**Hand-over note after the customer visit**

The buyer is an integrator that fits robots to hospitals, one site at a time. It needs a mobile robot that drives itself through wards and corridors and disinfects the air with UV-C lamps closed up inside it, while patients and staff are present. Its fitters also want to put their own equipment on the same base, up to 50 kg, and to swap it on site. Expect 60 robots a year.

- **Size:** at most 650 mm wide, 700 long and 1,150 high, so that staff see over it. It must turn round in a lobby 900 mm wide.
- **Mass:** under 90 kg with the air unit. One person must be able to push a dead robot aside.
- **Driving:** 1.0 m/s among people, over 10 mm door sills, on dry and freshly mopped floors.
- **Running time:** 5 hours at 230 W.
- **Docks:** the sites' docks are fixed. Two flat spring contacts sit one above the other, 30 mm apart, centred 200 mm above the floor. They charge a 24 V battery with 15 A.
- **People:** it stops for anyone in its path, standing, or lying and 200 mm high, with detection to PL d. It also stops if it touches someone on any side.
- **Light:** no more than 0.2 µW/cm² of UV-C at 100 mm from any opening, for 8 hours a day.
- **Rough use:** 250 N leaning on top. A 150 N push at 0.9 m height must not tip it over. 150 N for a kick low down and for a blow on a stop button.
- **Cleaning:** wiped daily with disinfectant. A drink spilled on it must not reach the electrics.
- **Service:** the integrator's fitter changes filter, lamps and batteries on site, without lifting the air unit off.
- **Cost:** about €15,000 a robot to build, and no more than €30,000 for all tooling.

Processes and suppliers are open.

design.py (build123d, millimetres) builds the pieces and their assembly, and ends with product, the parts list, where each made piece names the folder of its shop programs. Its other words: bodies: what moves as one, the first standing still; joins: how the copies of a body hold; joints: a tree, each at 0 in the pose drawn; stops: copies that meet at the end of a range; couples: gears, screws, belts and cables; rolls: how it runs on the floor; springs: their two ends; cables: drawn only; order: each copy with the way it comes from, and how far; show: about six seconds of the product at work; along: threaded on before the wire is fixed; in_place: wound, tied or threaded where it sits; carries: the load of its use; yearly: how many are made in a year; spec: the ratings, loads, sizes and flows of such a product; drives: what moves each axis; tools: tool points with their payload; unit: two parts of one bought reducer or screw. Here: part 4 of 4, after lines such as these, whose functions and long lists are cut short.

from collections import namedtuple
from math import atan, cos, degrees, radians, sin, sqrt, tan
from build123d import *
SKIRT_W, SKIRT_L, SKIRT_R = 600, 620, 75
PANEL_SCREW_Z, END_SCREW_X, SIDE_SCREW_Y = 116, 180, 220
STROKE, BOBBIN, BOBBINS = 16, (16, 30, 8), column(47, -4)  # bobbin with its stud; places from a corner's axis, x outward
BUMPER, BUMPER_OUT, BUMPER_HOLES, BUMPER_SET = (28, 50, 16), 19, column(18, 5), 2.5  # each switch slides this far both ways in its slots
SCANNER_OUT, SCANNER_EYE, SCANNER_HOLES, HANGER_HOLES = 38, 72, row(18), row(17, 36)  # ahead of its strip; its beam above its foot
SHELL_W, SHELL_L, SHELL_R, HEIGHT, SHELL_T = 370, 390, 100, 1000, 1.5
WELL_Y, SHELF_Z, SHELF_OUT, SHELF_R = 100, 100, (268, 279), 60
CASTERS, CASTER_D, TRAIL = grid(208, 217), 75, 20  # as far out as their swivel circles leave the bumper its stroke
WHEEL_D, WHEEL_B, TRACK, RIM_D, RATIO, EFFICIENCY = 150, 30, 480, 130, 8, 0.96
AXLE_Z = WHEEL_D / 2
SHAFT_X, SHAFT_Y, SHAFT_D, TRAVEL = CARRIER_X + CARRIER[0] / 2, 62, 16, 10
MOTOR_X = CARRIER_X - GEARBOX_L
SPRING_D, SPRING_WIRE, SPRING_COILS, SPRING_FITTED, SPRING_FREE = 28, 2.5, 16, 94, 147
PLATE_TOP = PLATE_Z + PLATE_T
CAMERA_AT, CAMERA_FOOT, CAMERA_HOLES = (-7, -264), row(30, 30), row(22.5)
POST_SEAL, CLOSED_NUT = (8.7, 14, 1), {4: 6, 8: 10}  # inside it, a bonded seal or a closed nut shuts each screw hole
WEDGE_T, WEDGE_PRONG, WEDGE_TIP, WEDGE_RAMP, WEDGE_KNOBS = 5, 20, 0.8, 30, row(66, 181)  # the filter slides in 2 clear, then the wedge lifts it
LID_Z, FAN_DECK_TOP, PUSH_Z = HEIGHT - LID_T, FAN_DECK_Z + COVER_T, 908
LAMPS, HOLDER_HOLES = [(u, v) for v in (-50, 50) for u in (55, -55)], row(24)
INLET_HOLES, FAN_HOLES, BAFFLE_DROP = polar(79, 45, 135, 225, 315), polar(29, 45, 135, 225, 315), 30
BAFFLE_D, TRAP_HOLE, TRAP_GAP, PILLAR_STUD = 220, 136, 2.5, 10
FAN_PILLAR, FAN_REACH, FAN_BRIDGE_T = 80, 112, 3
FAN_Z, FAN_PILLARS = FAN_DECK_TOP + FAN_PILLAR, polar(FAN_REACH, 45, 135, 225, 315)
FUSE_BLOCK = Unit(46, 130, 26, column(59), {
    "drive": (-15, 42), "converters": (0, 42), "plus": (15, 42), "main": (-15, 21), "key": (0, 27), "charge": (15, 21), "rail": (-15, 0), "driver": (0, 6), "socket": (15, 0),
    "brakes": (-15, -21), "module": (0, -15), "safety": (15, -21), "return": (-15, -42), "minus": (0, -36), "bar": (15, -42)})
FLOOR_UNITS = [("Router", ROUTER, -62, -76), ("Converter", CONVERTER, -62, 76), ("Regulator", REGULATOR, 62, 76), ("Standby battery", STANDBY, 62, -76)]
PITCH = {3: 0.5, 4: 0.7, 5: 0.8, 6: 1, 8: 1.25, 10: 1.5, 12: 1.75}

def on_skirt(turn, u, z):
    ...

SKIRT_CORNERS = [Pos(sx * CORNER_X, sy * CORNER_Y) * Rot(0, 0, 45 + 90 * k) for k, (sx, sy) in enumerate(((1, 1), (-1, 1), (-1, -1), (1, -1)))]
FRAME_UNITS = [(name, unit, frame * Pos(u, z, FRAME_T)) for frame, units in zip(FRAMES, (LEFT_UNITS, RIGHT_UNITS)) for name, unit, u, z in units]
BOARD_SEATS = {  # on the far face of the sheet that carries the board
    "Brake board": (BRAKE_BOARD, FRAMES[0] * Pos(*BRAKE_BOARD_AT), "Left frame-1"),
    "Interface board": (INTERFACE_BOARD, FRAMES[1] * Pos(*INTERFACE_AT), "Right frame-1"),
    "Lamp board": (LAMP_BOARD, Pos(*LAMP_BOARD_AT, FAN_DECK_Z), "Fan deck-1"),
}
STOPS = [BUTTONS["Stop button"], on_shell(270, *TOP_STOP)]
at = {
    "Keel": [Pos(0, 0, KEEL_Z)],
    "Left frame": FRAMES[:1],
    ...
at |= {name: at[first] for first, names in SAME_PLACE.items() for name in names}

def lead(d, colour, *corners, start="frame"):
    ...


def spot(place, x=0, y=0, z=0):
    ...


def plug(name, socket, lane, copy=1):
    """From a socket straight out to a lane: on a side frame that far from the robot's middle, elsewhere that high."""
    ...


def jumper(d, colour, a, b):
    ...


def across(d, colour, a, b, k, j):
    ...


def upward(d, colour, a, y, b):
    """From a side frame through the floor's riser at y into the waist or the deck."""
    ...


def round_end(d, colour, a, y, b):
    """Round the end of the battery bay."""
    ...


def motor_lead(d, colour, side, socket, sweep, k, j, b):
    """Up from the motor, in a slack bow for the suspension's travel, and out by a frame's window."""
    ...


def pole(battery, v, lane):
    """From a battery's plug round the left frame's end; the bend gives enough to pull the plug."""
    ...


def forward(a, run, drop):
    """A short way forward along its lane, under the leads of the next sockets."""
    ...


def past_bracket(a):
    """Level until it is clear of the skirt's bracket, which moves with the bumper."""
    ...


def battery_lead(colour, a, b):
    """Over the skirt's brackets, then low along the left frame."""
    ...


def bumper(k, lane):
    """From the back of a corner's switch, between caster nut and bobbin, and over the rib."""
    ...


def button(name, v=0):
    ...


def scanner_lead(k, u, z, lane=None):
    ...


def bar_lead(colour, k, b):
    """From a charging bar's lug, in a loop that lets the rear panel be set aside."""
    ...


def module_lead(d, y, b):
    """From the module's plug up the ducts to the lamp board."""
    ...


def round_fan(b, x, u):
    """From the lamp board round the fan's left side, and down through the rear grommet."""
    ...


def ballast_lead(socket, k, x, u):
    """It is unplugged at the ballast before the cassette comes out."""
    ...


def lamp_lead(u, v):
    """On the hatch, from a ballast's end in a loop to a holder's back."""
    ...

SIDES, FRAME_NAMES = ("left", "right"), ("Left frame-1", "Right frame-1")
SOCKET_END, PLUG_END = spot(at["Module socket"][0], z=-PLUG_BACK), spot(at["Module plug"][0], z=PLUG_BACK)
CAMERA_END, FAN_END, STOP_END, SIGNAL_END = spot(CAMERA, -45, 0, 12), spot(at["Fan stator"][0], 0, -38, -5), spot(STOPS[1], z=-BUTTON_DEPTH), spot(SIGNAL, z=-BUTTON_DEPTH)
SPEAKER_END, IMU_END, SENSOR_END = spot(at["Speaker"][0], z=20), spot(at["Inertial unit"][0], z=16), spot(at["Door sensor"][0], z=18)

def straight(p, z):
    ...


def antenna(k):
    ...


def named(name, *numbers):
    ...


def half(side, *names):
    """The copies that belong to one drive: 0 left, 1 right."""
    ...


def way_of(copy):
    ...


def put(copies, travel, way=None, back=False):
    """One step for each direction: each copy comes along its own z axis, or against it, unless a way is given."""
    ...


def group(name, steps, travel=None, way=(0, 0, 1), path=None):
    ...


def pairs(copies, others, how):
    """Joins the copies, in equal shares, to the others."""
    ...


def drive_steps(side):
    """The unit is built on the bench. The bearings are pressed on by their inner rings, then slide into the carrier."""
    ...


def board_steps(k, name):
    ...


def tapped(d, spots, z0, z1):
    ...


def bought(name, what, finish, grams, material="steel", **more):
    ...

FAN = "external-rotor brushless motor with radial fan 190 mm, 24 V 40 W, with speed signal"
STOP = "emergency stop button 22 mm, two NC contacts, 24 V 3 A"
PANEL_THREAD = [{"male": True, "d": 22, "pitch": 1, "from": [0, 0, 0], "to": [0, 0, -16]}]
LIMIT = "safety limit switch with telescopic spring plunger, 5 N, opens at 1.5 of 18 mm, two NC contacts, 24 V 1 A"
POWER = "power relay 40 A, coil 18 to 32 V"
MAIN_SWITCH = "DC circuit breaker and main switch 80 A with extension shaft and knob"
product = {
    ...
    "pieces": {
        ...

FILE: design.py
        **bought("Wave spring", "wave spring washer for a 6004 bearing, 34x41, 3 high when free, 110 N at 1", "blackened steel", 2, "spring steel"),
        **bought("Taper lock", "taper lock shaft clamp 18x47x20 with its eight M6 screws", "blackened steel", 220),
        **bought("Ball bush", "flanged linear ball bush LMH16LUU", "steel", 190),
        **bought("Lower buffer", "rubber buffer ring 15.5x22x5", "black rubber", 2, "rubber NR"), **bought("Upper buffer", "rubber buffer ring 15.5x22x5", "black rubber", 2, "rubber NR"),
        **bought("Shaft washer", "washer ISO 7094 M6, 6.6x22x2", "zinc steel", 5), **bought("Cable lug", "ring cable lug M4, 4 mm2", "nickel", 2, "copper"),
        **bought("Bar sleeve", "brass spacer sleeve 4.3x6x10", "nickel", 1, "brass"),
        **bought("Battery pad", "firm foam tape 16x10 with a slip film, 60 kPa at 30 %", "black foam", 4, "foam"), **bought("Filter pad", "self-adhesive foam pad 30x8x4", "black foam", 0.2, "foam"),
        **bought("Glide strip", "foam tape 16x5 with a slip film, 20 kPa at 30 %", "black foam", 3, "foam"),
        **bought("Battery", "LiFePO4 battery 12.8 V 50 Ah, 100 A, with protection board, thermistor, fuse, handle and keyed socket", "#1f8aa0 plastic", 5800, "ABS"),
        **bought("Battery plug", "keyed right-angle battery plug, two poles, 120 A, touch-proof", "red plastic", 70, "PA6"),
        **bought("Standby battery", "standby battery 24 V 0.7 Ah, NiMH, with its own charger and fuse", "dark grey plastic", 290, "ABS"),
        **bought("Motor driver", "two-axis brushless servo driver, 18 to 32 V, 2 x 20 A, 2 x 60 A peak, CAN, safe torque off, with 24 V logic supply and brake contact", "black paint", 450, "aluminium"),
        **bought("Contactor", "DC contactor 100 A, coil 24 V 2 W, with mirror contact", "black plastic", 190, "PA6"),
        **bought("Precharge resistor", "wirewound resistor in an aluminium case, 22 ohm 25 W", "aluminium", 25, "aluminium"),
        **bought("Breaker", MAIN_SWITCH, "black plastic", 150, "PA6"), **bought("Breaker knob", MAIN_SWITCH, "red plastic", 30, "PA6"),
        **bought("Fuse block", "fuse block with 100 A bus bars and two banks of four blade fuses", "dark grey plastic", 220, "PA6"),
        **bought("Computer", "fanless computer 12 V 25 W with CAN and RS-422 ports", "dark grey paint", 1100, "aluminium"),
        **bought("Safety relay", "configurable two-channel safety relay 24 V 3 W with scanner, reset and feedback inputs, speed monitor for two safety encoders, and delayed outputs", "yellow plastic", 280, "PA6"),
        **bought("Router", "WLAN router with four ports, 12 V 5 W", "grey paint", 180, "aluminium"),
        **bought("Converter", "DC-DC converter, 18 to 36 V in, 12 V 10 A out", "aluminium", 300, "aluminium"),
        **bought("Regulator", "DC-DC converter, 18 to 36 V in, 24 V 10 A out", "aluminium", 380, "aluminium"),
        **bought("Main relay", POWER, "black plastic", 60, "PA6"), **bought("Charge relay", POWER, "black plastic", 60, "PA6"),
        **bought("Charge diode", "Schottky blocking diode module 100 V 60 A with insulated base", "black plastic", 35, "PA6"),
        **bought("Scanner", "safety laser scanner, IEC 61496 type 3, PL d, 270 degrees, 3 m protective field, two OSSD outputs, 24 V 4 W", "#173f35 plastic", 670, "PC", threads=tapped(5, SCANNER_HOLES, 0, 8)),
        **bought("Bumper switch", LIMIT, "yellow paint", 60, "zinc", threads=tapped(4, BUMPER_HOLES, 0, 10)), **bought("Bumper plunger", LIMIT, "steel", 6),
        **bought("Bobbin", "rubber bobbin 16x30, 55 Shore A, 25 N/mm, 3 N/mm in shear, M5 stud and M5 hole", "black rubber", 14, "rubber NR",
                 threads=[{"male": True, "d": 5, "pitch": PITCH[5], "from": [0, 0, -BOBBIN[1]], "to": [0, 0, -BOBBIN[1] - BOBBIN[2]]}, *tapped(5, [(0, 0)], 0, -7)]),
        **bought("Camera", "depth camera, USB 5 V 3 W", "aluminium", 72, "aluminium", threads=tapped(3, CAMERA_HOLES, 0, 6)),
        **bought("Inertial unit", "inertial measuring unit 5 V 0.3 W", "orange plastic", 30, "ABS"),
        **bought("Speaker", "loudspeaker 44 mm, 8 ohm 3 W", "black plastic", 40, "ABS"), **bought("Antenna", "self-adhesive WLAN antenna", "black plastic", 8, "ABS"),
        **bought("Stop button", STOP, "yellow plastic", 45, "PA6", threads=PANEL_THREAD), **bought("Stop mushroom", STOP, "red plastic", 12, "PA6"),
        **bought("Key switch", "key switch 22 mm, 24 V 3 A", "chrome", 60, "zinc", threads=PANEL_THREAD),
        **bought("Push button", "push button 22 mm, 24 V 3 A", "dark grey plastic", 25, "PA6", threads=PANEL_THREAD),
        **bought("Charging socket", "keyed charging socket 22 mm with cap, 32 V 15 A", "black plastic", 30, "PA6", threads=PANEL_THREAD),
        **bought("Signal lamp", "flat LED signal lamp 22 mm, red and green, 24 V 0.5 W, IP67", "white plastic", 20, "PC", threads=PANEL_THREAD),
        **bought("Button nut", "panel nut M22x1", "black plastic", 2, "PA6", threads=[{"male": False, "d": 22, "pitch": 1, "from": [0, 0, 0], "to": [0, 0, 5]}]),
        **bought("Module nut", "closed-end self-clinching nut M8", "zinc steel", 7, threads=tapped(8, [(0, 0)], CLOSED_NUT[8] - 1, -2)),
        **bought("Socket nut", "closed-end self-clinching nut M4", "zinc steel", 2, threads=tapped(4, [(0, 0)], CLOSED_NUT[4] - 1, -1.4)),
        **bought("Post washer", "bonded sealing washer M8, 8.7x14x1, self-centring, steel with an NBR lip", "zinc steel", 1),
        **bought("Module socket", "sealed keyed blind-mate socket, 14 poles, 13 A, IP67 unmated", "black plastic", 30, "PA6"),
        **bought("Socket gasket", "flange gasket of the blind-mate socket, 1.5 thick", "black rubber", 2, "rubber EPDM"),
        **bought("Module plug", "sealed keyed blind-mate plug, 14 poles, 13 A, floating mount", "black plastic", 30, "PA6"),
        **bought("Plug screw", "low-head shoulder screw M4, shoulder 6x4", "steel", 4, threads=[{"male": True, "d": 4, "pitch": PITCH[4], "from": [0, 0, 0], "to": [0, 0, -7]}]),
        **bought("Frame grommet", "oblong rubber grommet 90x60", "black rubber", 8, "rubber EPDM"), **bought("Floor grommet", "oblong rubber grommet 130x50", "black rubber", 8, "rubber EPDM"),
        **bought("Duct grommet", "split rubber grommet 40x22 for two 7 mm cables", "black rubber", 4, "silicone"), **bought("Fan grommet", "split rubber grommet 40x22 for three 4 mm cables", "black rubber", 4, "silicone"),
        **bought("Lamp grommet", "oblong silicone grommet 44x23", "white rubber", 2, "silicone"), **bought("Chamber bead", "bead of silicone sealant", "grey rubber", 25, "silicone"),
        **bought("Chamber gasket", "silicone foam tape 12x6", "grey foam", 20, "foam"), **bought("Hatch gasket", "silicone foam tape 12x5", "grey foam", 9, "foam"),
        **bought("Deck gasket", "soft closed-cell foam tape 6x3, 8 kPa at 30 %", "black foam", 5, "foam"),
        **bought("Fan pillar", "hexagon spacer M5x80, tapped at both ends", "aluminium", 10, "aluminium", threads=tapped(5, [(0, 0)], 0, 15) + tapped(5, [(0, 0)], FAN_PILLAR, FAN_PILLAR - 15)),
        **bought("Wedge knob", "waisted knob 16x20, M4", "black plastic", 4, "PA6", threads=tapped(4, [(0, 0)], 0, 10)),
        **bought("Filter", "HEPA H13 filter cassette 280x340x60 with two grips", "white plastic", 900, "ABS"), **bought("Filter gasket", "soft foam tape 12x10, 8 kPa at 30 %", "black foam", 8, "foam"),
        **bought("Lamp holder", "lamp holder 2G11, 250 V 2 A", "white plastic", 25, "PBT-GF30", threads=tapped(3, HOLDER_HOLES, 0, 8)),
        **bought("Lamp", "UV-C lamp 18 W 253.7 nm, 2G11", "#b9c6ff glass", 60, "glass"),
        **bought("Ballast", "electronic ballast 24 V DC for two 18 W lamps", "white paint", 160, "aluminium"),
        **bought("Fan stator", FAN, "aluminium", 550, "aluminium", threads=tapped(4, FAN_HOLES, 0, -8)), **bought("Fan impeller", FAN, "black plastic", 400, "PA6"),
        **bought("Inlet ring", "inlet ring for a 190 mm radial fan", "zinc steel", 160),
        **bought("Baffle pillar", "hexagon spacer M4x30, tapped through, black", "blackened steel", 7, threads=tapped(4, [(0, 0)], 0, BAFFLE_DROP)),
        **bought("Trap pillar", "hexagon spacer M4x30, stud and hole, black", "blackened steel", 10,
                 threads=[{"male": True, "d": 4, "pitch": PITCH[4], "from": [0, 0, 0], "to": [0, 0, -PILLAR_STUD]}, *tapped(4, [(0, 0)], BAFFLE_DROP, BAFFLE_DROP - PILLAR_STUD)]),
        **bought("Door sensor", "coded magnetic door switch 24 V 0.4 A", "red plastic", 20, "PA6"), **bought("Door magnet", "coded door magnet, self-adhesive", "red plastic", 6, "PA6"),
    },
    "bodies": {
        "frame": named("Keel"),
        **{f"{name} carrier": half(k, "Wheel carrier", "Bearing outer ring", "Wave spring", "Lip seal", "Gearbox case", "Gearbox screw", "Motor stator", "Motor brake", "Motor encoder", "Motor screw", "Ball bush", "Bush screw") for k, name in enumerate(SIDES)},
        **{f"{name} wheel": half(k, "Axle", "Key", "Bearing inner ring", "Gearbox output", "Wheel hub", "Tread", "Taper lock", "Hub cap", "Cap screw") for k, name in enumerate(SIDES)},
        **{f"{name} rotor": half(k, "Motor rotor", "Gearbox sun") for k, name in enumerate(SIDES)},
        **{f"caster fork {k}": named("Caster fork", k) for k in range(1, 5)},
        **{f"caster wheel {k}": named("Caster wheel", k) for k in range(1, 5)},
        "impeller": named("Fan impeller"),
    },
    "joins": [
        # MIG stitch welds, made in a jig before the powder coat
        *[[part, frame, "weld"] for frame in FRAME_NAMES for part in named("Keel") + named("Battery stop") + named("Cross beam")],
        *pairs(named("Outrigger"), FRAME_NAMES, "weld"), *pairs(named("Battery stop"), named("Keel"), "weld"),
        *[join for name in ("Caster rib", "Caster gusset") for others in (named("Outrigger"), FRAME_NAMES) for join in pairs(named(name), others, "weld")],
        # Clinch nuts and standoffs lock by the sheet that flows into their undercut
        *pairs(named("Skirt nut"), named("Skirt bracket"), "press"), *pairs(named("Bobbin nut"), named("Outrigger"), "press"),
        *pairs(named("Retainer nut"), named("Keel"), "press"), *pairs(named("Collar nut"), named("Collar bracket"), "press"),
        *pairs(named("Cleat nut"), named("Shell cleat"), "press"), *pairs(named("Lap nut"), ["Reflector-1", "Rear reflector-1"], "press"), *pairs(named("Hatch standoff"), named("Rear reflector"), "press"),
        *pairs(named("Bracket nut"), named("Outrigger"), "press"), *pairs(named("Floor nut"), named("Waist floor"), "press"), *pairs(named("Pan nut"), named("Deck pan"), "press"),
        *pairs(named("Lip nut"), named("Shelf") + named("Fan deck"), "press"), *pairs(named("Ballast nut"), named("Lamp hatch"), "press"), *pairs(named("Sensor nut"), named("Fan deck"), "press"),
        *pairs(named("Standoff"), [sheet for *_, sheet in BOARD_SEATS.values()], "press"), *pairs(named("Module nut") + named("Socket nut") + named("Module pin") + named("Key pin"), named("Top plate"), "press"),
        *pairs(named("Bearing inner ring"), named("Axle"), "press"), *pairs(named("Lip seal"), named("Wheel carrier"), "press"),
        *pairs(named("Lower buffer"), named("Guide shaft"), "press"), *pairs(named("Upper buffer"), named("Guide shaft"), "press"),
        *pairs(named("Gearbox sun"), named("Motor rotor"), "press"),  # the gearbox's own clamping hub
        *pairs(named("Taper lock"), named("Axle"), "clamp"), *pairs(named("Taper lock"), named("Wheel hub"), "clamp"),
        *pairs(named("Tread"), named("Wheel hub"), "overmould"),
        # Plugged into spring contacts, and pulled out by hand
        *pairs(named("Lamp"), named("Lamp holder"), "press"), *pairs(named("Battery plug"), named("Battery"), "press"),
        *pairs(named("Battery pad", 2, 4), named("Battery retainer"), "glue"), *pairs(named("Filter pad"), named("Filter"), "glue"), ["Deck gasket-1", "Top plate-1", "glue"],
        *pairs(named("Glide strip"), FRAME_NAMES, "glue"), *pairs(named("Battery pad", 1, 3), named("Battery stop"), "glue"),
        ["Chamber bead-1", "Shelf-2", "glue"], ["Chamber gasket-1", "Fan deck-1", "glue"], ["Hatch gasket-1", "Lamp hatch-1", "glue"],
        *pairs(named("Window") + named("Antenna"), named("Deck cover"), "glue"), ["Door magnet-1", "Door-1", "glue"], ["Filter gasket-1", "Filter-1", "glue"],
    ],
    "joints": [
        *[joint for k, name in enumerate(SIDES) for out in [1 - 2 * k] for joint in (
            {"name": f"{name} suspension", "type": "slide", "on": "frame", "moves": f"{name} carrier", "at": [out * SHAFT_X, 0, AXLE_Z], "axis": [0, 0, 1], "range": [-TRAVEL, TRAVEL]},
            {"name": f"{name} wheel", "type": "hinge", "on": f"{name} carrier", "moves": f"{name} wheel", "at": [out * TRACK / 2, 0, AXLE_Z], "axis": [1, 0, 0]},
            {"name": f"{name} rotor", "type": "hinge", "on": f"{name} carrier", "moves": f"{name} rotor", "at": [out * MOTOR_X, 0, AXLE_Z], "axis": [1, 0, 0]})],
        *[joint for k, (x, y) in enumerate(CASTERS, 1) for joint in (
            {"name": f"caster swivel {k}", "type": "hinge", "on": "frame", "moves": f"caster fork {k}", "at": [x, y, SHELF_Z - 12], "axis": [0, 0, 1]},
            {"name": f"caster wheel {k}", "type": "hinge", "on": f"caster fork {k}", "moves": f"caster wheel {k}", "at": [x, y + TRAIL, CASTER_D / 2], "axis": [1, 0, 0]})],
        {"name": "fan", "type": "hinge", "on": "frame", "moves": "impeller", "at": [0, 0, FAN_Z - 30], "axis": [0, 0, -1]},  # clockwise from above: the blades' tips trail
    ],
    "stops": [{"joint": f"{name} suspension", "at": end, "between": [half(k, "Ball bush")[0], half(k, buffer)[0]]} for k, name in enumerate(SIDES) for end, buffer in ((-TRAVEL, "Lower buffer"), (TRAVEL, "Upper buffer"))],
    "springs": [{"copy": copy, "from": [f"{SIDES[k // 2]} carrier", list(spot(place))], "to": ["frame", list(spot(place, z=SPRING_FITTED))]} for k, (copy, place) in enumerate(zip(named("Spring"), at["Spring"]))],
    "couples": [{"follows": f"{name} rotor", "drive": f"{name} wheel", "ratio": RATIO, "between": half(k, "Gearbox sun", "Gearbox output"), "unit": True} for k, name in enumerate(SIDES)],
    "drives": [
        *[{"joint": f"{name} wheel", "by": half(k, "Motor stator", "Motor rotor"), "rated": 0.95 * RATIO * EFFICIENCY, "peak": 2.85 * RATIO * EFFICIENCY, "speed": 1800 * 6 / RATIO, "brake": True} for k, name in enumerate(SIDES)],
        {"joint": "fan", "by": ["Fan stator-1", "Fan impeller-1"], "rated": 0.12, "peak": 0.2, "speed": 2500 * 6},
    ],
    "tools": [{"on": "Top plate-1", "at": [0, 0, PLATE_TOP], "payload_kg": 50}],
    "rolls": {"along": [0, -1, 0], "wheels": [[f"{name} wheel", f"Tread-{k}"] for k, name in enumerate(SIDES, 1)] + [[f"caster wheel {k}", f"Caster wheel-{k}"] for k in range(1, 5)]},
    # Rails
    #   Battery 25.6 V (22 to 29.2), two packs in series, 100 A: breaker 80 A, whose knob is reached through the rear panel, then the fuse block's bus bars; 10 mm2 leads.
    #   Drive rail, battery voltage, 25 A (75 A peak): bus bar, contactors 1 and 2 in series, motor driver. Contactor 1 closes first and charges the driver through the resistor across contactor 2.
    #     Each coil has its own output of the safety relay; that of contactor 2 comes on 0.5 s later.
    #   Fused battery bank: main relay 20 A, key 1 A, charge relay 30 A, charging socket 15 A. With the key off nothing draws current.
    #     Both converters, the charging bars and the socket hang on single 4 mm2 cores, with a black return to the minus bar.
    #   Regulated 24 V 10 A, from the regulator behind the main relay: brake board 2 A, interface board and module 7.5 A, driver logic and encoders 1 A, safety relay with scanners and contactor coils 3 A.
    #   12 V 10 A, from the converter behind the main relay: computer and router. 5 V 0.5 A from the interface board: inertial unit. USB 5 V: camera.
    #   Standby battery 24 V, kept full by the brake board: only the brake button, so that a dead robot can be pushed.
    # What reaches what
    #   Each motor: 4 x 2.5 mm2 lead and one output of its safety encoder to the driver, the other output straight to the safety relay, which feeds it; brake lead to the brake board.
    #   Main relay: its coil runs over the key. The start button pulls it in; the interface board holds it, and drops it at 22 V.
    #   Safety relay, in: both stop buttons on two channels, four bumper switches, both scanners, both safety encoders, the mirror contacts, and the start button's second contact as reset.
    #     It limits the speed to 1 m/s, and the creep to 0.1 m/s, and picks the scanners' fields by speed and direction. Above 0.1 m/s the field is 1.8 m long, and its outer metre lies under 200 mm.
    #     Scanner field: the driver ramps down at 1.5 m/s2, within a wet floor's grip, then torque goes off and the brakes fall; contactors, driver logic and encoders stay on.
    #     Stop button, bumper or overspeed: torque off, both contactors, brakes and the module's relay (fan and lamps) drop, until the start button resets them.
    #   Brakes: free only while the safety relay's contact and the driver's brake contact are both closed, or the brake button is held.
    #   Driver (CAN), camera, speaker, router, interface board (RS-422): computer. Scanner data and antennas: router.
    #   Charging bars: dead until the interface board finds the dock's voltage on them. The dock then feeds that board and the charge relay's coil, so a flat robot charges too.
    #     The charge, 15 A, runs from bar to relay, blocking diode (9 W, into the frame) and fuse. The battery cannot feed back, so off the dock the bars fall dead and the relay drops.
    #   Module plug: lamp board, which feeds fan and ballasts through a relay that the door switch holds. Lamp current, fan speed and door come back, and set the signal lamp.
    "cables": [
        jumper(7, "red", pole(0, 7, 171), plug("Breaker", "in", 171)),
        battery_lead("orange", pole(0, -7, 141), pole(1, 7, 141)),
        battery_lead("black", past_bracket(pole(1, -7, 162)), plug("Fuse block", "minus", 165)),
        jumper(7, "red", plug("Breaker", "out", 155), plug("Fuse block", "plus", 155)),
        jumper(7, "red", plug("Fuse block", "drive", 169), plug("Contactor", "in", 169)),
        jumper(7, "red", plug("Contactor", "out", 161), plug("Contactor", "in", 161, 2)),
        jumper(7, "red", plug("Contactor", "out", 170, 2), plug("Motor driver", "plus", 170)),
        jumper(7, "black", plug("Fuse block", "return", 154), plug("Motor driver", "minus", 154)),
        jumper(3, "red", plug("Precharge resistor", "in", 146), plug("Contactor", "in", 146, 2)),
        jumper(3, "red", plug("Precharge resistor", "out", 158), plug("Contactor", "out", 158, 2)),
        motor_lead(7, "orange", 0, "power", 35, -3, 0, plug("Motor driver", "left", 151)),
        motor_lead(7, "orange", 1, "power", -5, 2, 0, plug("Motor driver", "right", 149)),
        motor_lead(5, "green", 0, "encoder A", 45, -1, -2, plug("Motor driver", "left encoder", 145)),
        motor_lead(5, "green", 1, "encoder B", 55, 1, -2, plug("Motor driver", "right encoder", 162)),
        motor_lead(5, "yellow", 0, "encoder B", -55, -1, -2, plug("Safety relay", "left encoder", 165)),
        motor_lead(5, "yellow", 1, "encoder A", -45, 0, -2, plug("Safety relay", "right encoder", 163)),
        motor_lead(4, "grey", 0, "brake", 45, -3, -1, plug("Brake board", "left", 136)),
        motor_lead(4, "grey", 1, "brake", -5, -2, -2, plug("Brake board", "right", 114)),
        jumper(4, "red", plug("Fuse block", "brakes", 170), plug("Brake board", "supply", 170)),
        jumper(4, "red", plug("Fuse block", "driver", 165), plug("Motor driver", "logic", 165)),
        jumper(3, "yellow", plug("Motor driver", "brake", 138), plug("Brake board", "driver", 138)),
        jumper(3, "yellow", plug("Contactor", "mirror", 153), plug("Contactor", "mirror", 153, 2)),
        across(3, "yellow", plug("Safety relay", "coil 1", 158), plug("Contactor", "coil", 159), -1, 0),
        across(4, "yellow", plug("Safety relay", "coil 2", 172), plug("Contactor", "coil", 156, 2), 2, 1),
        across(3, "yellow", plug("Safety relay", "mirror", 150), plug("Contactor", "mirror", 151, 2), -1, 2),
        across(4, "yellow", plug("Safety relay", "brakes", 157), plug("Brake board", "enable", 145), 0, 0),
        across(4, "yellow", plug("Safety relay", "driver", 153), plug("Motor driver", "enable", 161), -1, 1),
        across(4, "red", plug("Fuse block", "safety", 142), plug("Safety relay", "supply", 154), -1, -1),
        across(3, "yellow", bumper(0, 170), plug("Safety relay", "bumper 1", 152), -2, 0),
        across(3, "yellow", bumper(3, 128), plug("Safety relay", "bumper 2", 157), 0, -1),
        jumper(3, "yellow", bumper(2, 162), plug("Safety relay", "bumper 3", 162)),
        jumper(3, "yellow", bumper(1, 172), plug("Safety relay", "bumper 4", 172)),
        across(5, "red", plug("Fuse block", "main", 152), plug("Main relay", "in", 141), 3, 1),
        across(3, "red", plug("Fuse block", "key", 131), plug("Interface board", "battery", 119), 3, 0),
        across(5, "red", plug("Fuse block", "module", 170), plug("Interface board", "supply", 122), 0, 1),
        across(5, "violet", plug("Computer", "can", 159), plug("Motor driver", "can", 146), -2, -1),
        jumper(5, "red", plug("Charge relay", "out", 142), plug("Charge diode", "in", 142)),
        across(5, "red", plug("Charge diode", "out", 130), plug("Fuse block", "charge", 162), 1, -1),
        bar_lead("red", 0, plug("Charge relay", "in", 142)),
        bar_lead("black", 1, plug("Fuse block", "bar", 151)),
        jumper(4, "yellow", plug("Safety relay", "loop", 159), plug("Interface board", "loop", 159)),
        jumper(5, "violet", plug("Computer", "data", 164), plug("Interface board", "data", 164)),
        jumper(3, "grey", plug("Main relay", "coil", 170), plug("Interface board", "main", 170)),
        jumper(4, "grey", plug("Charge relay", "coil", 148), plug("Interface board", "charge", 148)),
        jumper(3, "red", plug("Charge relay", "in", 155), plug("Interface board", "charge", 155)),
        round_end(4, "yellow", scanner_lead(0, 5, 184), -278, plug("Safety relay", "front", 154)),
        jumper(4, "yellow", scanner_lead(1, 5, 177, 160), plug("Safety relay", "rear", 160)),
        upward(5, "blue", scanner_lead(0, -5, 195, 156), -40, plug("Router", "front", 322)),
        upward(5, "blue", scanner_lead(1, -5, 179, 153), 16, plug("Router", "rear", 328)),
        upward(5, "red", plug("Main relay", "out", 154), 44, plug("Converter", "in", 322)),
        jumper(5, "red", plug("Converter", "in", 322), plug("Regulator", "in", 322)),
        upward(5, "black", plug("Fuse block", "converters", 168), 24, plug("Regulator", "minus", 330)),
        jumper(5, "black", plug("Regulator", "minus", 322), plug("Converter", "minus", 322)),
        upward(5, "red", plug("Fuse block", "rail", 138), 52, plug("Regulator", "out", 360)),
        upward(4, "red", plug("Computer", "supply", 168), 4, plug("Converter", "computer", 348)),
        jumper(4, "red", plug("Converter", "router", 332), plug("Router", "supply", 332)),
        upward(5, "blue", plug("Computer", "lan", 169), -8, plug("Router", "lan", 364)),
        upward(5, "black", plug("Computer", "camera", 169), -20, [CAMERA_END, CAMERA_END + (-40, 0, 0)]),
        upward(3, "black", plug("Computer", "audio", 164), -56, straight(SPEAKER_END, 380)),
        jumper(3, "black", plug("Router", "left", 344), antenna(0)),
        jumper(3, "black", plug("Router", "right", 328), antenna(1)),
        upward(4, "red", plug("Brake board", "standby", 162), -36, plug("Standby battery", "lead", 324)),
        upward(4, "grey", plug("Brake board", "release", 134), 44, button("Brake button")),
        upward(5, "red", plug("Fuse block", "socket", 146), 52, button("Charging socket", -5)),
        upward(5, "black", forward(plug("Fuse block", "bar", 147), 25, 6), 48, button("Charging socket", 5)),
        upward(4, "yellow", plug("Interface board", "stop", 160), 36, button("Stop button")),
        upward(3, "grey", plug("Interface board", "key", 147), 56, button("Key switch")),
        upward(3, "grey", plug("Interface board", "start", 168), 28, button("Start button", 5)),
        upward(3, "yellow", plug("Safety relay", "reset", 162), 28, button("Start button", -5)),
        upward(3, "grey", plug("Interface board", "imu", 134), -44, straight(IMU_END, 308)),
        upward(6, "black", plug("Interface board", "module", 142), 32, straight(SOCKET_END - (0, 8, 0), 328)),
        upward(7, "black", plug("Interface board", "signals", 156), 56, straight(SOCKET_END + (0, 8, 0), 340)),
        module_lead(6, 6, plug("Lamp board", "supply", 976)),
        module_lead(7, -6, plug("Lamp board", "signals", 964)),
        ballast_lead("left", 0, 100, 0),
        ballast_lead("right", 1, 114, 8),
        *[lamp_lead(u, v) for u, v in LAMPS],
        lead(3, "grey", *round_fan(plug("Lamp board", "door", 932), 109, -8), SENSOR_END - (0, 0, 16), SENSOR_END),
        lead(4, "grey", *plug("Lamp board", "fan", FAN_END.Z), FAN_END - (0, 40, 0), FAN_END),
        lead(4, "yellow", *plug("Lamp board", "stop", 936), (-110, -100, STOP_END.Z), (-110, STOP_END.Y, STOP_END.Z), STOP_END),
        lead(3, "grey", *plug("Lamp board", "light", 942), (138, -90, 942), (138, 90, 926), *straight(SIGNAL_END, 926)[::-1]),
    ],
    "order": [
        {"put": ["Keel-1"]}, *put("Retainer nut", 15),

        *[step for k, name in enumerate(SIDES) for step in group(f"{name} wall", [{"put": [FRAME_NAMES[k]]}, *put(named("Standoff")[4 * k:4 * k + 4], 30)], 40, (1 - 2 * k, 0, 0))], *put("Battery stop", 180),
        *[step for k, name in enumerate(SIDES) for step in group(f"{name} outrigger", [{"put": half(k, "Outrigger")}, *put(half(k, "Bracket nut", "Bobbin nut"), 15)], 60, (1 - 2 * k, 0, 0))],
        *put("Caster rib", 30, (0, 0, 1)), *put("Caster gusset", 80, (0, 0, -1)), *put("Cross beam", 30), *put("Frame grommet", 30),
        *[{"put": [copy], "path": [[4 * v for v in way_of(copy)], [0, 260 if place.position.Y > 0 else -260, 0]]} for copy, place in zip(named("Glide strip"), at["Glide strip"])], *put(named("Battery pad", 1, 3), 15),
        *[step for k in range(1, 5) for step in put([f"Bumper switch-{k}", f"Bumper plunger-{k}"], 30)], *put("Bumper screw", 90),
        *[step for k in range(1, 5) for step in put([f"Caster top-{k}", f"Caster fork-{k}", f"Caster wheel-{k}"], 110, (0, 0, -1))], *put("Caster nut", 40),
        {"put": ["Fuse block-1"], "path": [[2, 0, 0], [0, 50, 0], [100, 0, 0]]},  # slid in behind the caster's rib
        *[step for name in dict.fromkeys(name for name, unit, _ in FRAME_UNITS if unit is not FUSE_BLOCK) for step in put(named(name) + named("Breaker knob") * (name == "Breaker"), 100)], *put("Unit screw", 220),
        *board_steps(0, "Brake board"), *board_steps(1, "Interface board"),
        *drive_steps(0), *drive_steps(1),
        *[step for k, way in enumerate((1, -1)) for step in (
            *put(half(k, "Battery"), 260, (0, way, 0)),
            *group(f"retainer {k + 1}", [{"put": half(k, "Battery retainer")}, *put(half(k, "Battery pad")[1:], 15)], path=[[0, 0, 2], [0, 90 * way, 0]]))],
        *put("Retainer screw", 230), *put("Battery plug", 40), *put("Bobbin", 30),
        *[step for k, copy in enumerate(named("Skirt bracket")) for step in group(copy.lower(), [{"put": [copy]}, *put(named("Skirt nut")[4 * k:4 * k + 4], 15)], 50)], *put("Bobbin screw", 140),
        *[step for k, (copy, place) in enumerate(zip(named("Skirt corner"), SKIRT_CORNERS), 1) for step in group(
            copy.lower(), [{"put": [copy]}, *put([f"Rim link-{k}"], 60, [-round(v, 4) for v in place.x_axis.direction]), *put(named("Rim screw", 2 * k - 1, 2 * k) + named("Peg screw", 2 * k - 1, 2 * k), 15)],
            80, [round(v, 4) for v in place.x_axis.direction])], *put("Corner screw", 140),
        *group("waist", [
            {"put": ["Waist floor-1"]}, *put("Floor nut", 15), *put("Floor grommet", 20),
            *[step for k in (1, 2) for step in group(f"scanner {k}", [{"put": [f"Scanner bracket-{k}"]}, *put([f"Scanner-{k}"], 60), *put(named("Scanner screw", 2 * k - 1, 2 * k), 20)], 70, (0, 0, -1))],
            *put("Hanger screw", 50), *put("End wall", 60), *put("Side wall", 60), *put("Corner strip", 60), *put("Wall screw", 70),
            *[step for name, *_ in FLOOR_UNITS for step in put(name, 60)], *put("Floor screw", 60), *put("Inertial unit", 60), *put("Inertial screw", 60)], 70),
        *put("Waist post", 80),
        *group("pan", [
            {"put": ["Deck pan-1"]}, *put("Pan nut", 15),
            *group("eye", [{"put": ["Camera bracket-1"]}, *put("Camera", 20), *put("Camera screw", 40)], 40), *put("Speaker", 40), *put("Pan screw", 90), *put("Switch panel", 20), *put("Switch screw", 90),
            *put(["Stop button-1", "Stop mushroom-1"], 60), *put("Key switch", 60), *put("Push button", 60), *put("Charging socket", 60), *put(named("Button nut")[:5], 50)], 30),
        *put("Tie screw", 20), *put("Deck post", 60),
        *group("hatch", [
            {"put": ["Rear panel-1"]}, *put("Contact block", 30, back=True), *put("Block screw", 25), *put("Bar sleeve", 20), *put("Charging bar", 15), *put("Bar screw", 30), *put("Terminal screw", 35),
            *put("Contact nut", 20), *put("Cable lug", 20), *put("Terminal nut", 20)], 40, (0, 1, 0)),
        *put("Front panel", 40, (0, -1, 0)), *put(["Side panel-1"], 40, (1, 0, 0)), *put(["Side panel-2"], 40, (-1, 0, 0)), *put("Panel screw", 20),
        *group("deck", [{"put": ["Deck cover-1"]}, *put("Window", 20, back=True), *put("Antenna", 20)], 110), *put("Deck screw", 20),
        *group("seat", [
            {"put": ["Top plate-1"]}, *put("Module nut", 15), *put("Socket nut", 15), *put("Module pin", 30), *put("Key pin", 30), *put("Deck gasket", 10),
            *put("Socket gasket", 10), *put("Module socket", 30), *put("Socket screw", 40)], 90), *put("Post washer", 10), *put("Post screw", 30),
        *[step for k, name in enumerate(SIDES) for step in group(f"{name} collar bracket", [{"put": half(k, "Collar bracket")}, *put(half(k, "Collar nut"), 15)], 30)],
        *put("Foot screw", 40), *put("Collar", 40), *put("Collar screw", 20),
        *group("air unit", [
            {"put": ["Module base-1"]}, *put("Module plug", 30), *put("Plug screw", 40),
            *[step for k in (1, 2, 3) for step in group(f"cleat {k}", [{"put": [f"Shell cleat-{k}"]}, *put(named("Cleat nut", 2 * k - 1, 2 * k), 15)], 30)], *put("Cleat screw", 40),
            *put("Tie rod", 40), *put("Intake spacer", 530),
            *group("filter shelf", [{"put": ["Shelf-1"]}, *put(named("Lip nut")[:6], 15), *put(["Duct grommet-1"], 15)], 420), *put("Filter spacer", 400),
            *group("lamp shelf", [{"put": ["Shelf-2"]}, *put(named("Lip nut")[6:12], 15), *put(["Duct grommet-2"], 15)], 340),
            *group("chamber", [
                {"put": ["Reflector-1"]}, *put(half(0, "Lap nut"), 15),
                *group("rear half", [{"put": ["Rear reflector-1"]}, *put(half(1, "Lap nut"), 15), *put("Hatch standoff", 15)], 320, (0, 1, 0)), *put("Lap screw", 20)], 340),
            {"put": ["Chamber bead-1"], "in_place": "poured"}, *put("Chamber spacer", 340),
            *group("fan deck", [
                {"put": ["Fan deck-1"]}, *put(named("Lip nut")[12:], 15), *put("Sensor nut", 15), *put(named("Standoff")[8:], 20), *put(["Duct grommet-3", "Fan grommet-1"], 15), *put("Chamber gasket", 15),
                *put("Inlet ring", 30), *put("Baffle pillar", 20), *put(named("Baffle screw")[:4], 30), *put("Fan pillar", 20), *put(named("Pillar screw")[:4], 50),
                *put("Door sensor", 50), *put("Sensor screw", 50), *put("Light baffle", 20), *put("Trap pillar", 20), *put("Light trap", 70, back=True), *put(named("Baffle screw")[4:], 20), *board_steps(2, "Lamp board"),
                *group("blower", [{"put": ["Fan bridge-1"]}, *put(["Fan stator-1", "Fan impeller-1"], 20, back=True), *put("Fan screw", 20)], 90), *put(named("Pillar screw")[4:], 20)], 70),
            *put("Lid post", 30), *put("Shell", 600), *put("Shell screw", 20), *put(["Stop button-2", "Stop mushroom-2"], 60), {"put": ["Button nut-6"], "path": [[45, 0, 0], [0, 0, 70]]},
            *group("lid", [{"put": ["Lid-1"]}, *put("Signal lamp", 60), *put(["Button nut-7"], 50)], 60), *put("Lid screw", 25),
            *group("lamp cassette", [
                {"put": ["Lamp hatch-1"]}, *put("Ballast nut", 15), *put("Hatch gasket", 10), *put("Lamp holder", 20), *put("Holder screw", 20), *put("Rest pillar", 20), *put(half(0, "Rest screw"), 20),
                *put("Ballast", 20), *put("Ballast screw", 40), *put("Lamp", 40),
                *group("rest", [{"put": ["Lamp rest-1"]}, *put("Lamp grommet", 15)], 40, (0, -1, 0)), *put(half(1, "Rest screw"), 40)], 290, (0, 1, 0)), *put("Hatch screw", 60),
            *group("filter", [{"put": ["Filter-1"]}, *put("Filter gasket", 15), *put("Filter pad", 10)], path=[[0, 0, -WEDGE_T], [0, 390, 0]]),
            *group("wedge", [{"put": ["Filter wedge-1"]}, *put("Wedge knob", 15), *put("Knob screw", 20)], 380, (0, 1, 0)),
            *group("door", [{"put": ["Door-1"]}, *put("Door magnet", 40)], 50, (0, 1, 0)), *put("Door screw", 20)], 160),
        *put("Module bolt", 600),
    ],
    "show": [
        {"move": {"roll": 600, "fan": 720}, "seconds": 2},
        {"move": {"left suspension": TRAVEL, "right suspension": TRAVEL}, "seconds": 0.4},
        {"move": {"left suspension": 0, "right suspension": 0}, "seconds": 0.4},
        {"light": True, "move": {"fan": 2880}, "seconds": 1.5, "steady": True},
        {"move": {f"caster swivel {k}": 180 for k in range(1, 5)}, "seconds": 0.7},
        {"move": {"roll": 0, "fan": 3600}, "seconds": 2},
    ],
    "carries": [{"on": ["Top plate-1"], "newtons": 500}],
    "spec": {
        "size": [SKIRT_W, SKIRT_L, HEIGHT], "grams": 80000, "volts": 24, "watts": 230, "run_hours": 5,
        "loads": [  # someone leans on the top, pushes the robot by hand, kicks the skirt, strikes the stop button
            {"on": "Lid-1", "newtons": 250, "way": [0, 0, -1], "at": [0, 0, HEIGHT]},
            {"on": "Shell-1", "newtons": 150, "way": [0, 1, 0], "at": [0, -SHELL_L / 2, PUSH_Z]},
            {"on": "Front panel-1", "newtons": 150, "way": [0, 1, 0], "at": list(spot(on_skirt(0, 0, PANEL_SCREW_Z)))},
            {"on": "Switch panel-1", "newtons": 150, "way": [0, -1, 0], "at": list(spot(STOPS[0]))},
        ],
    },
}
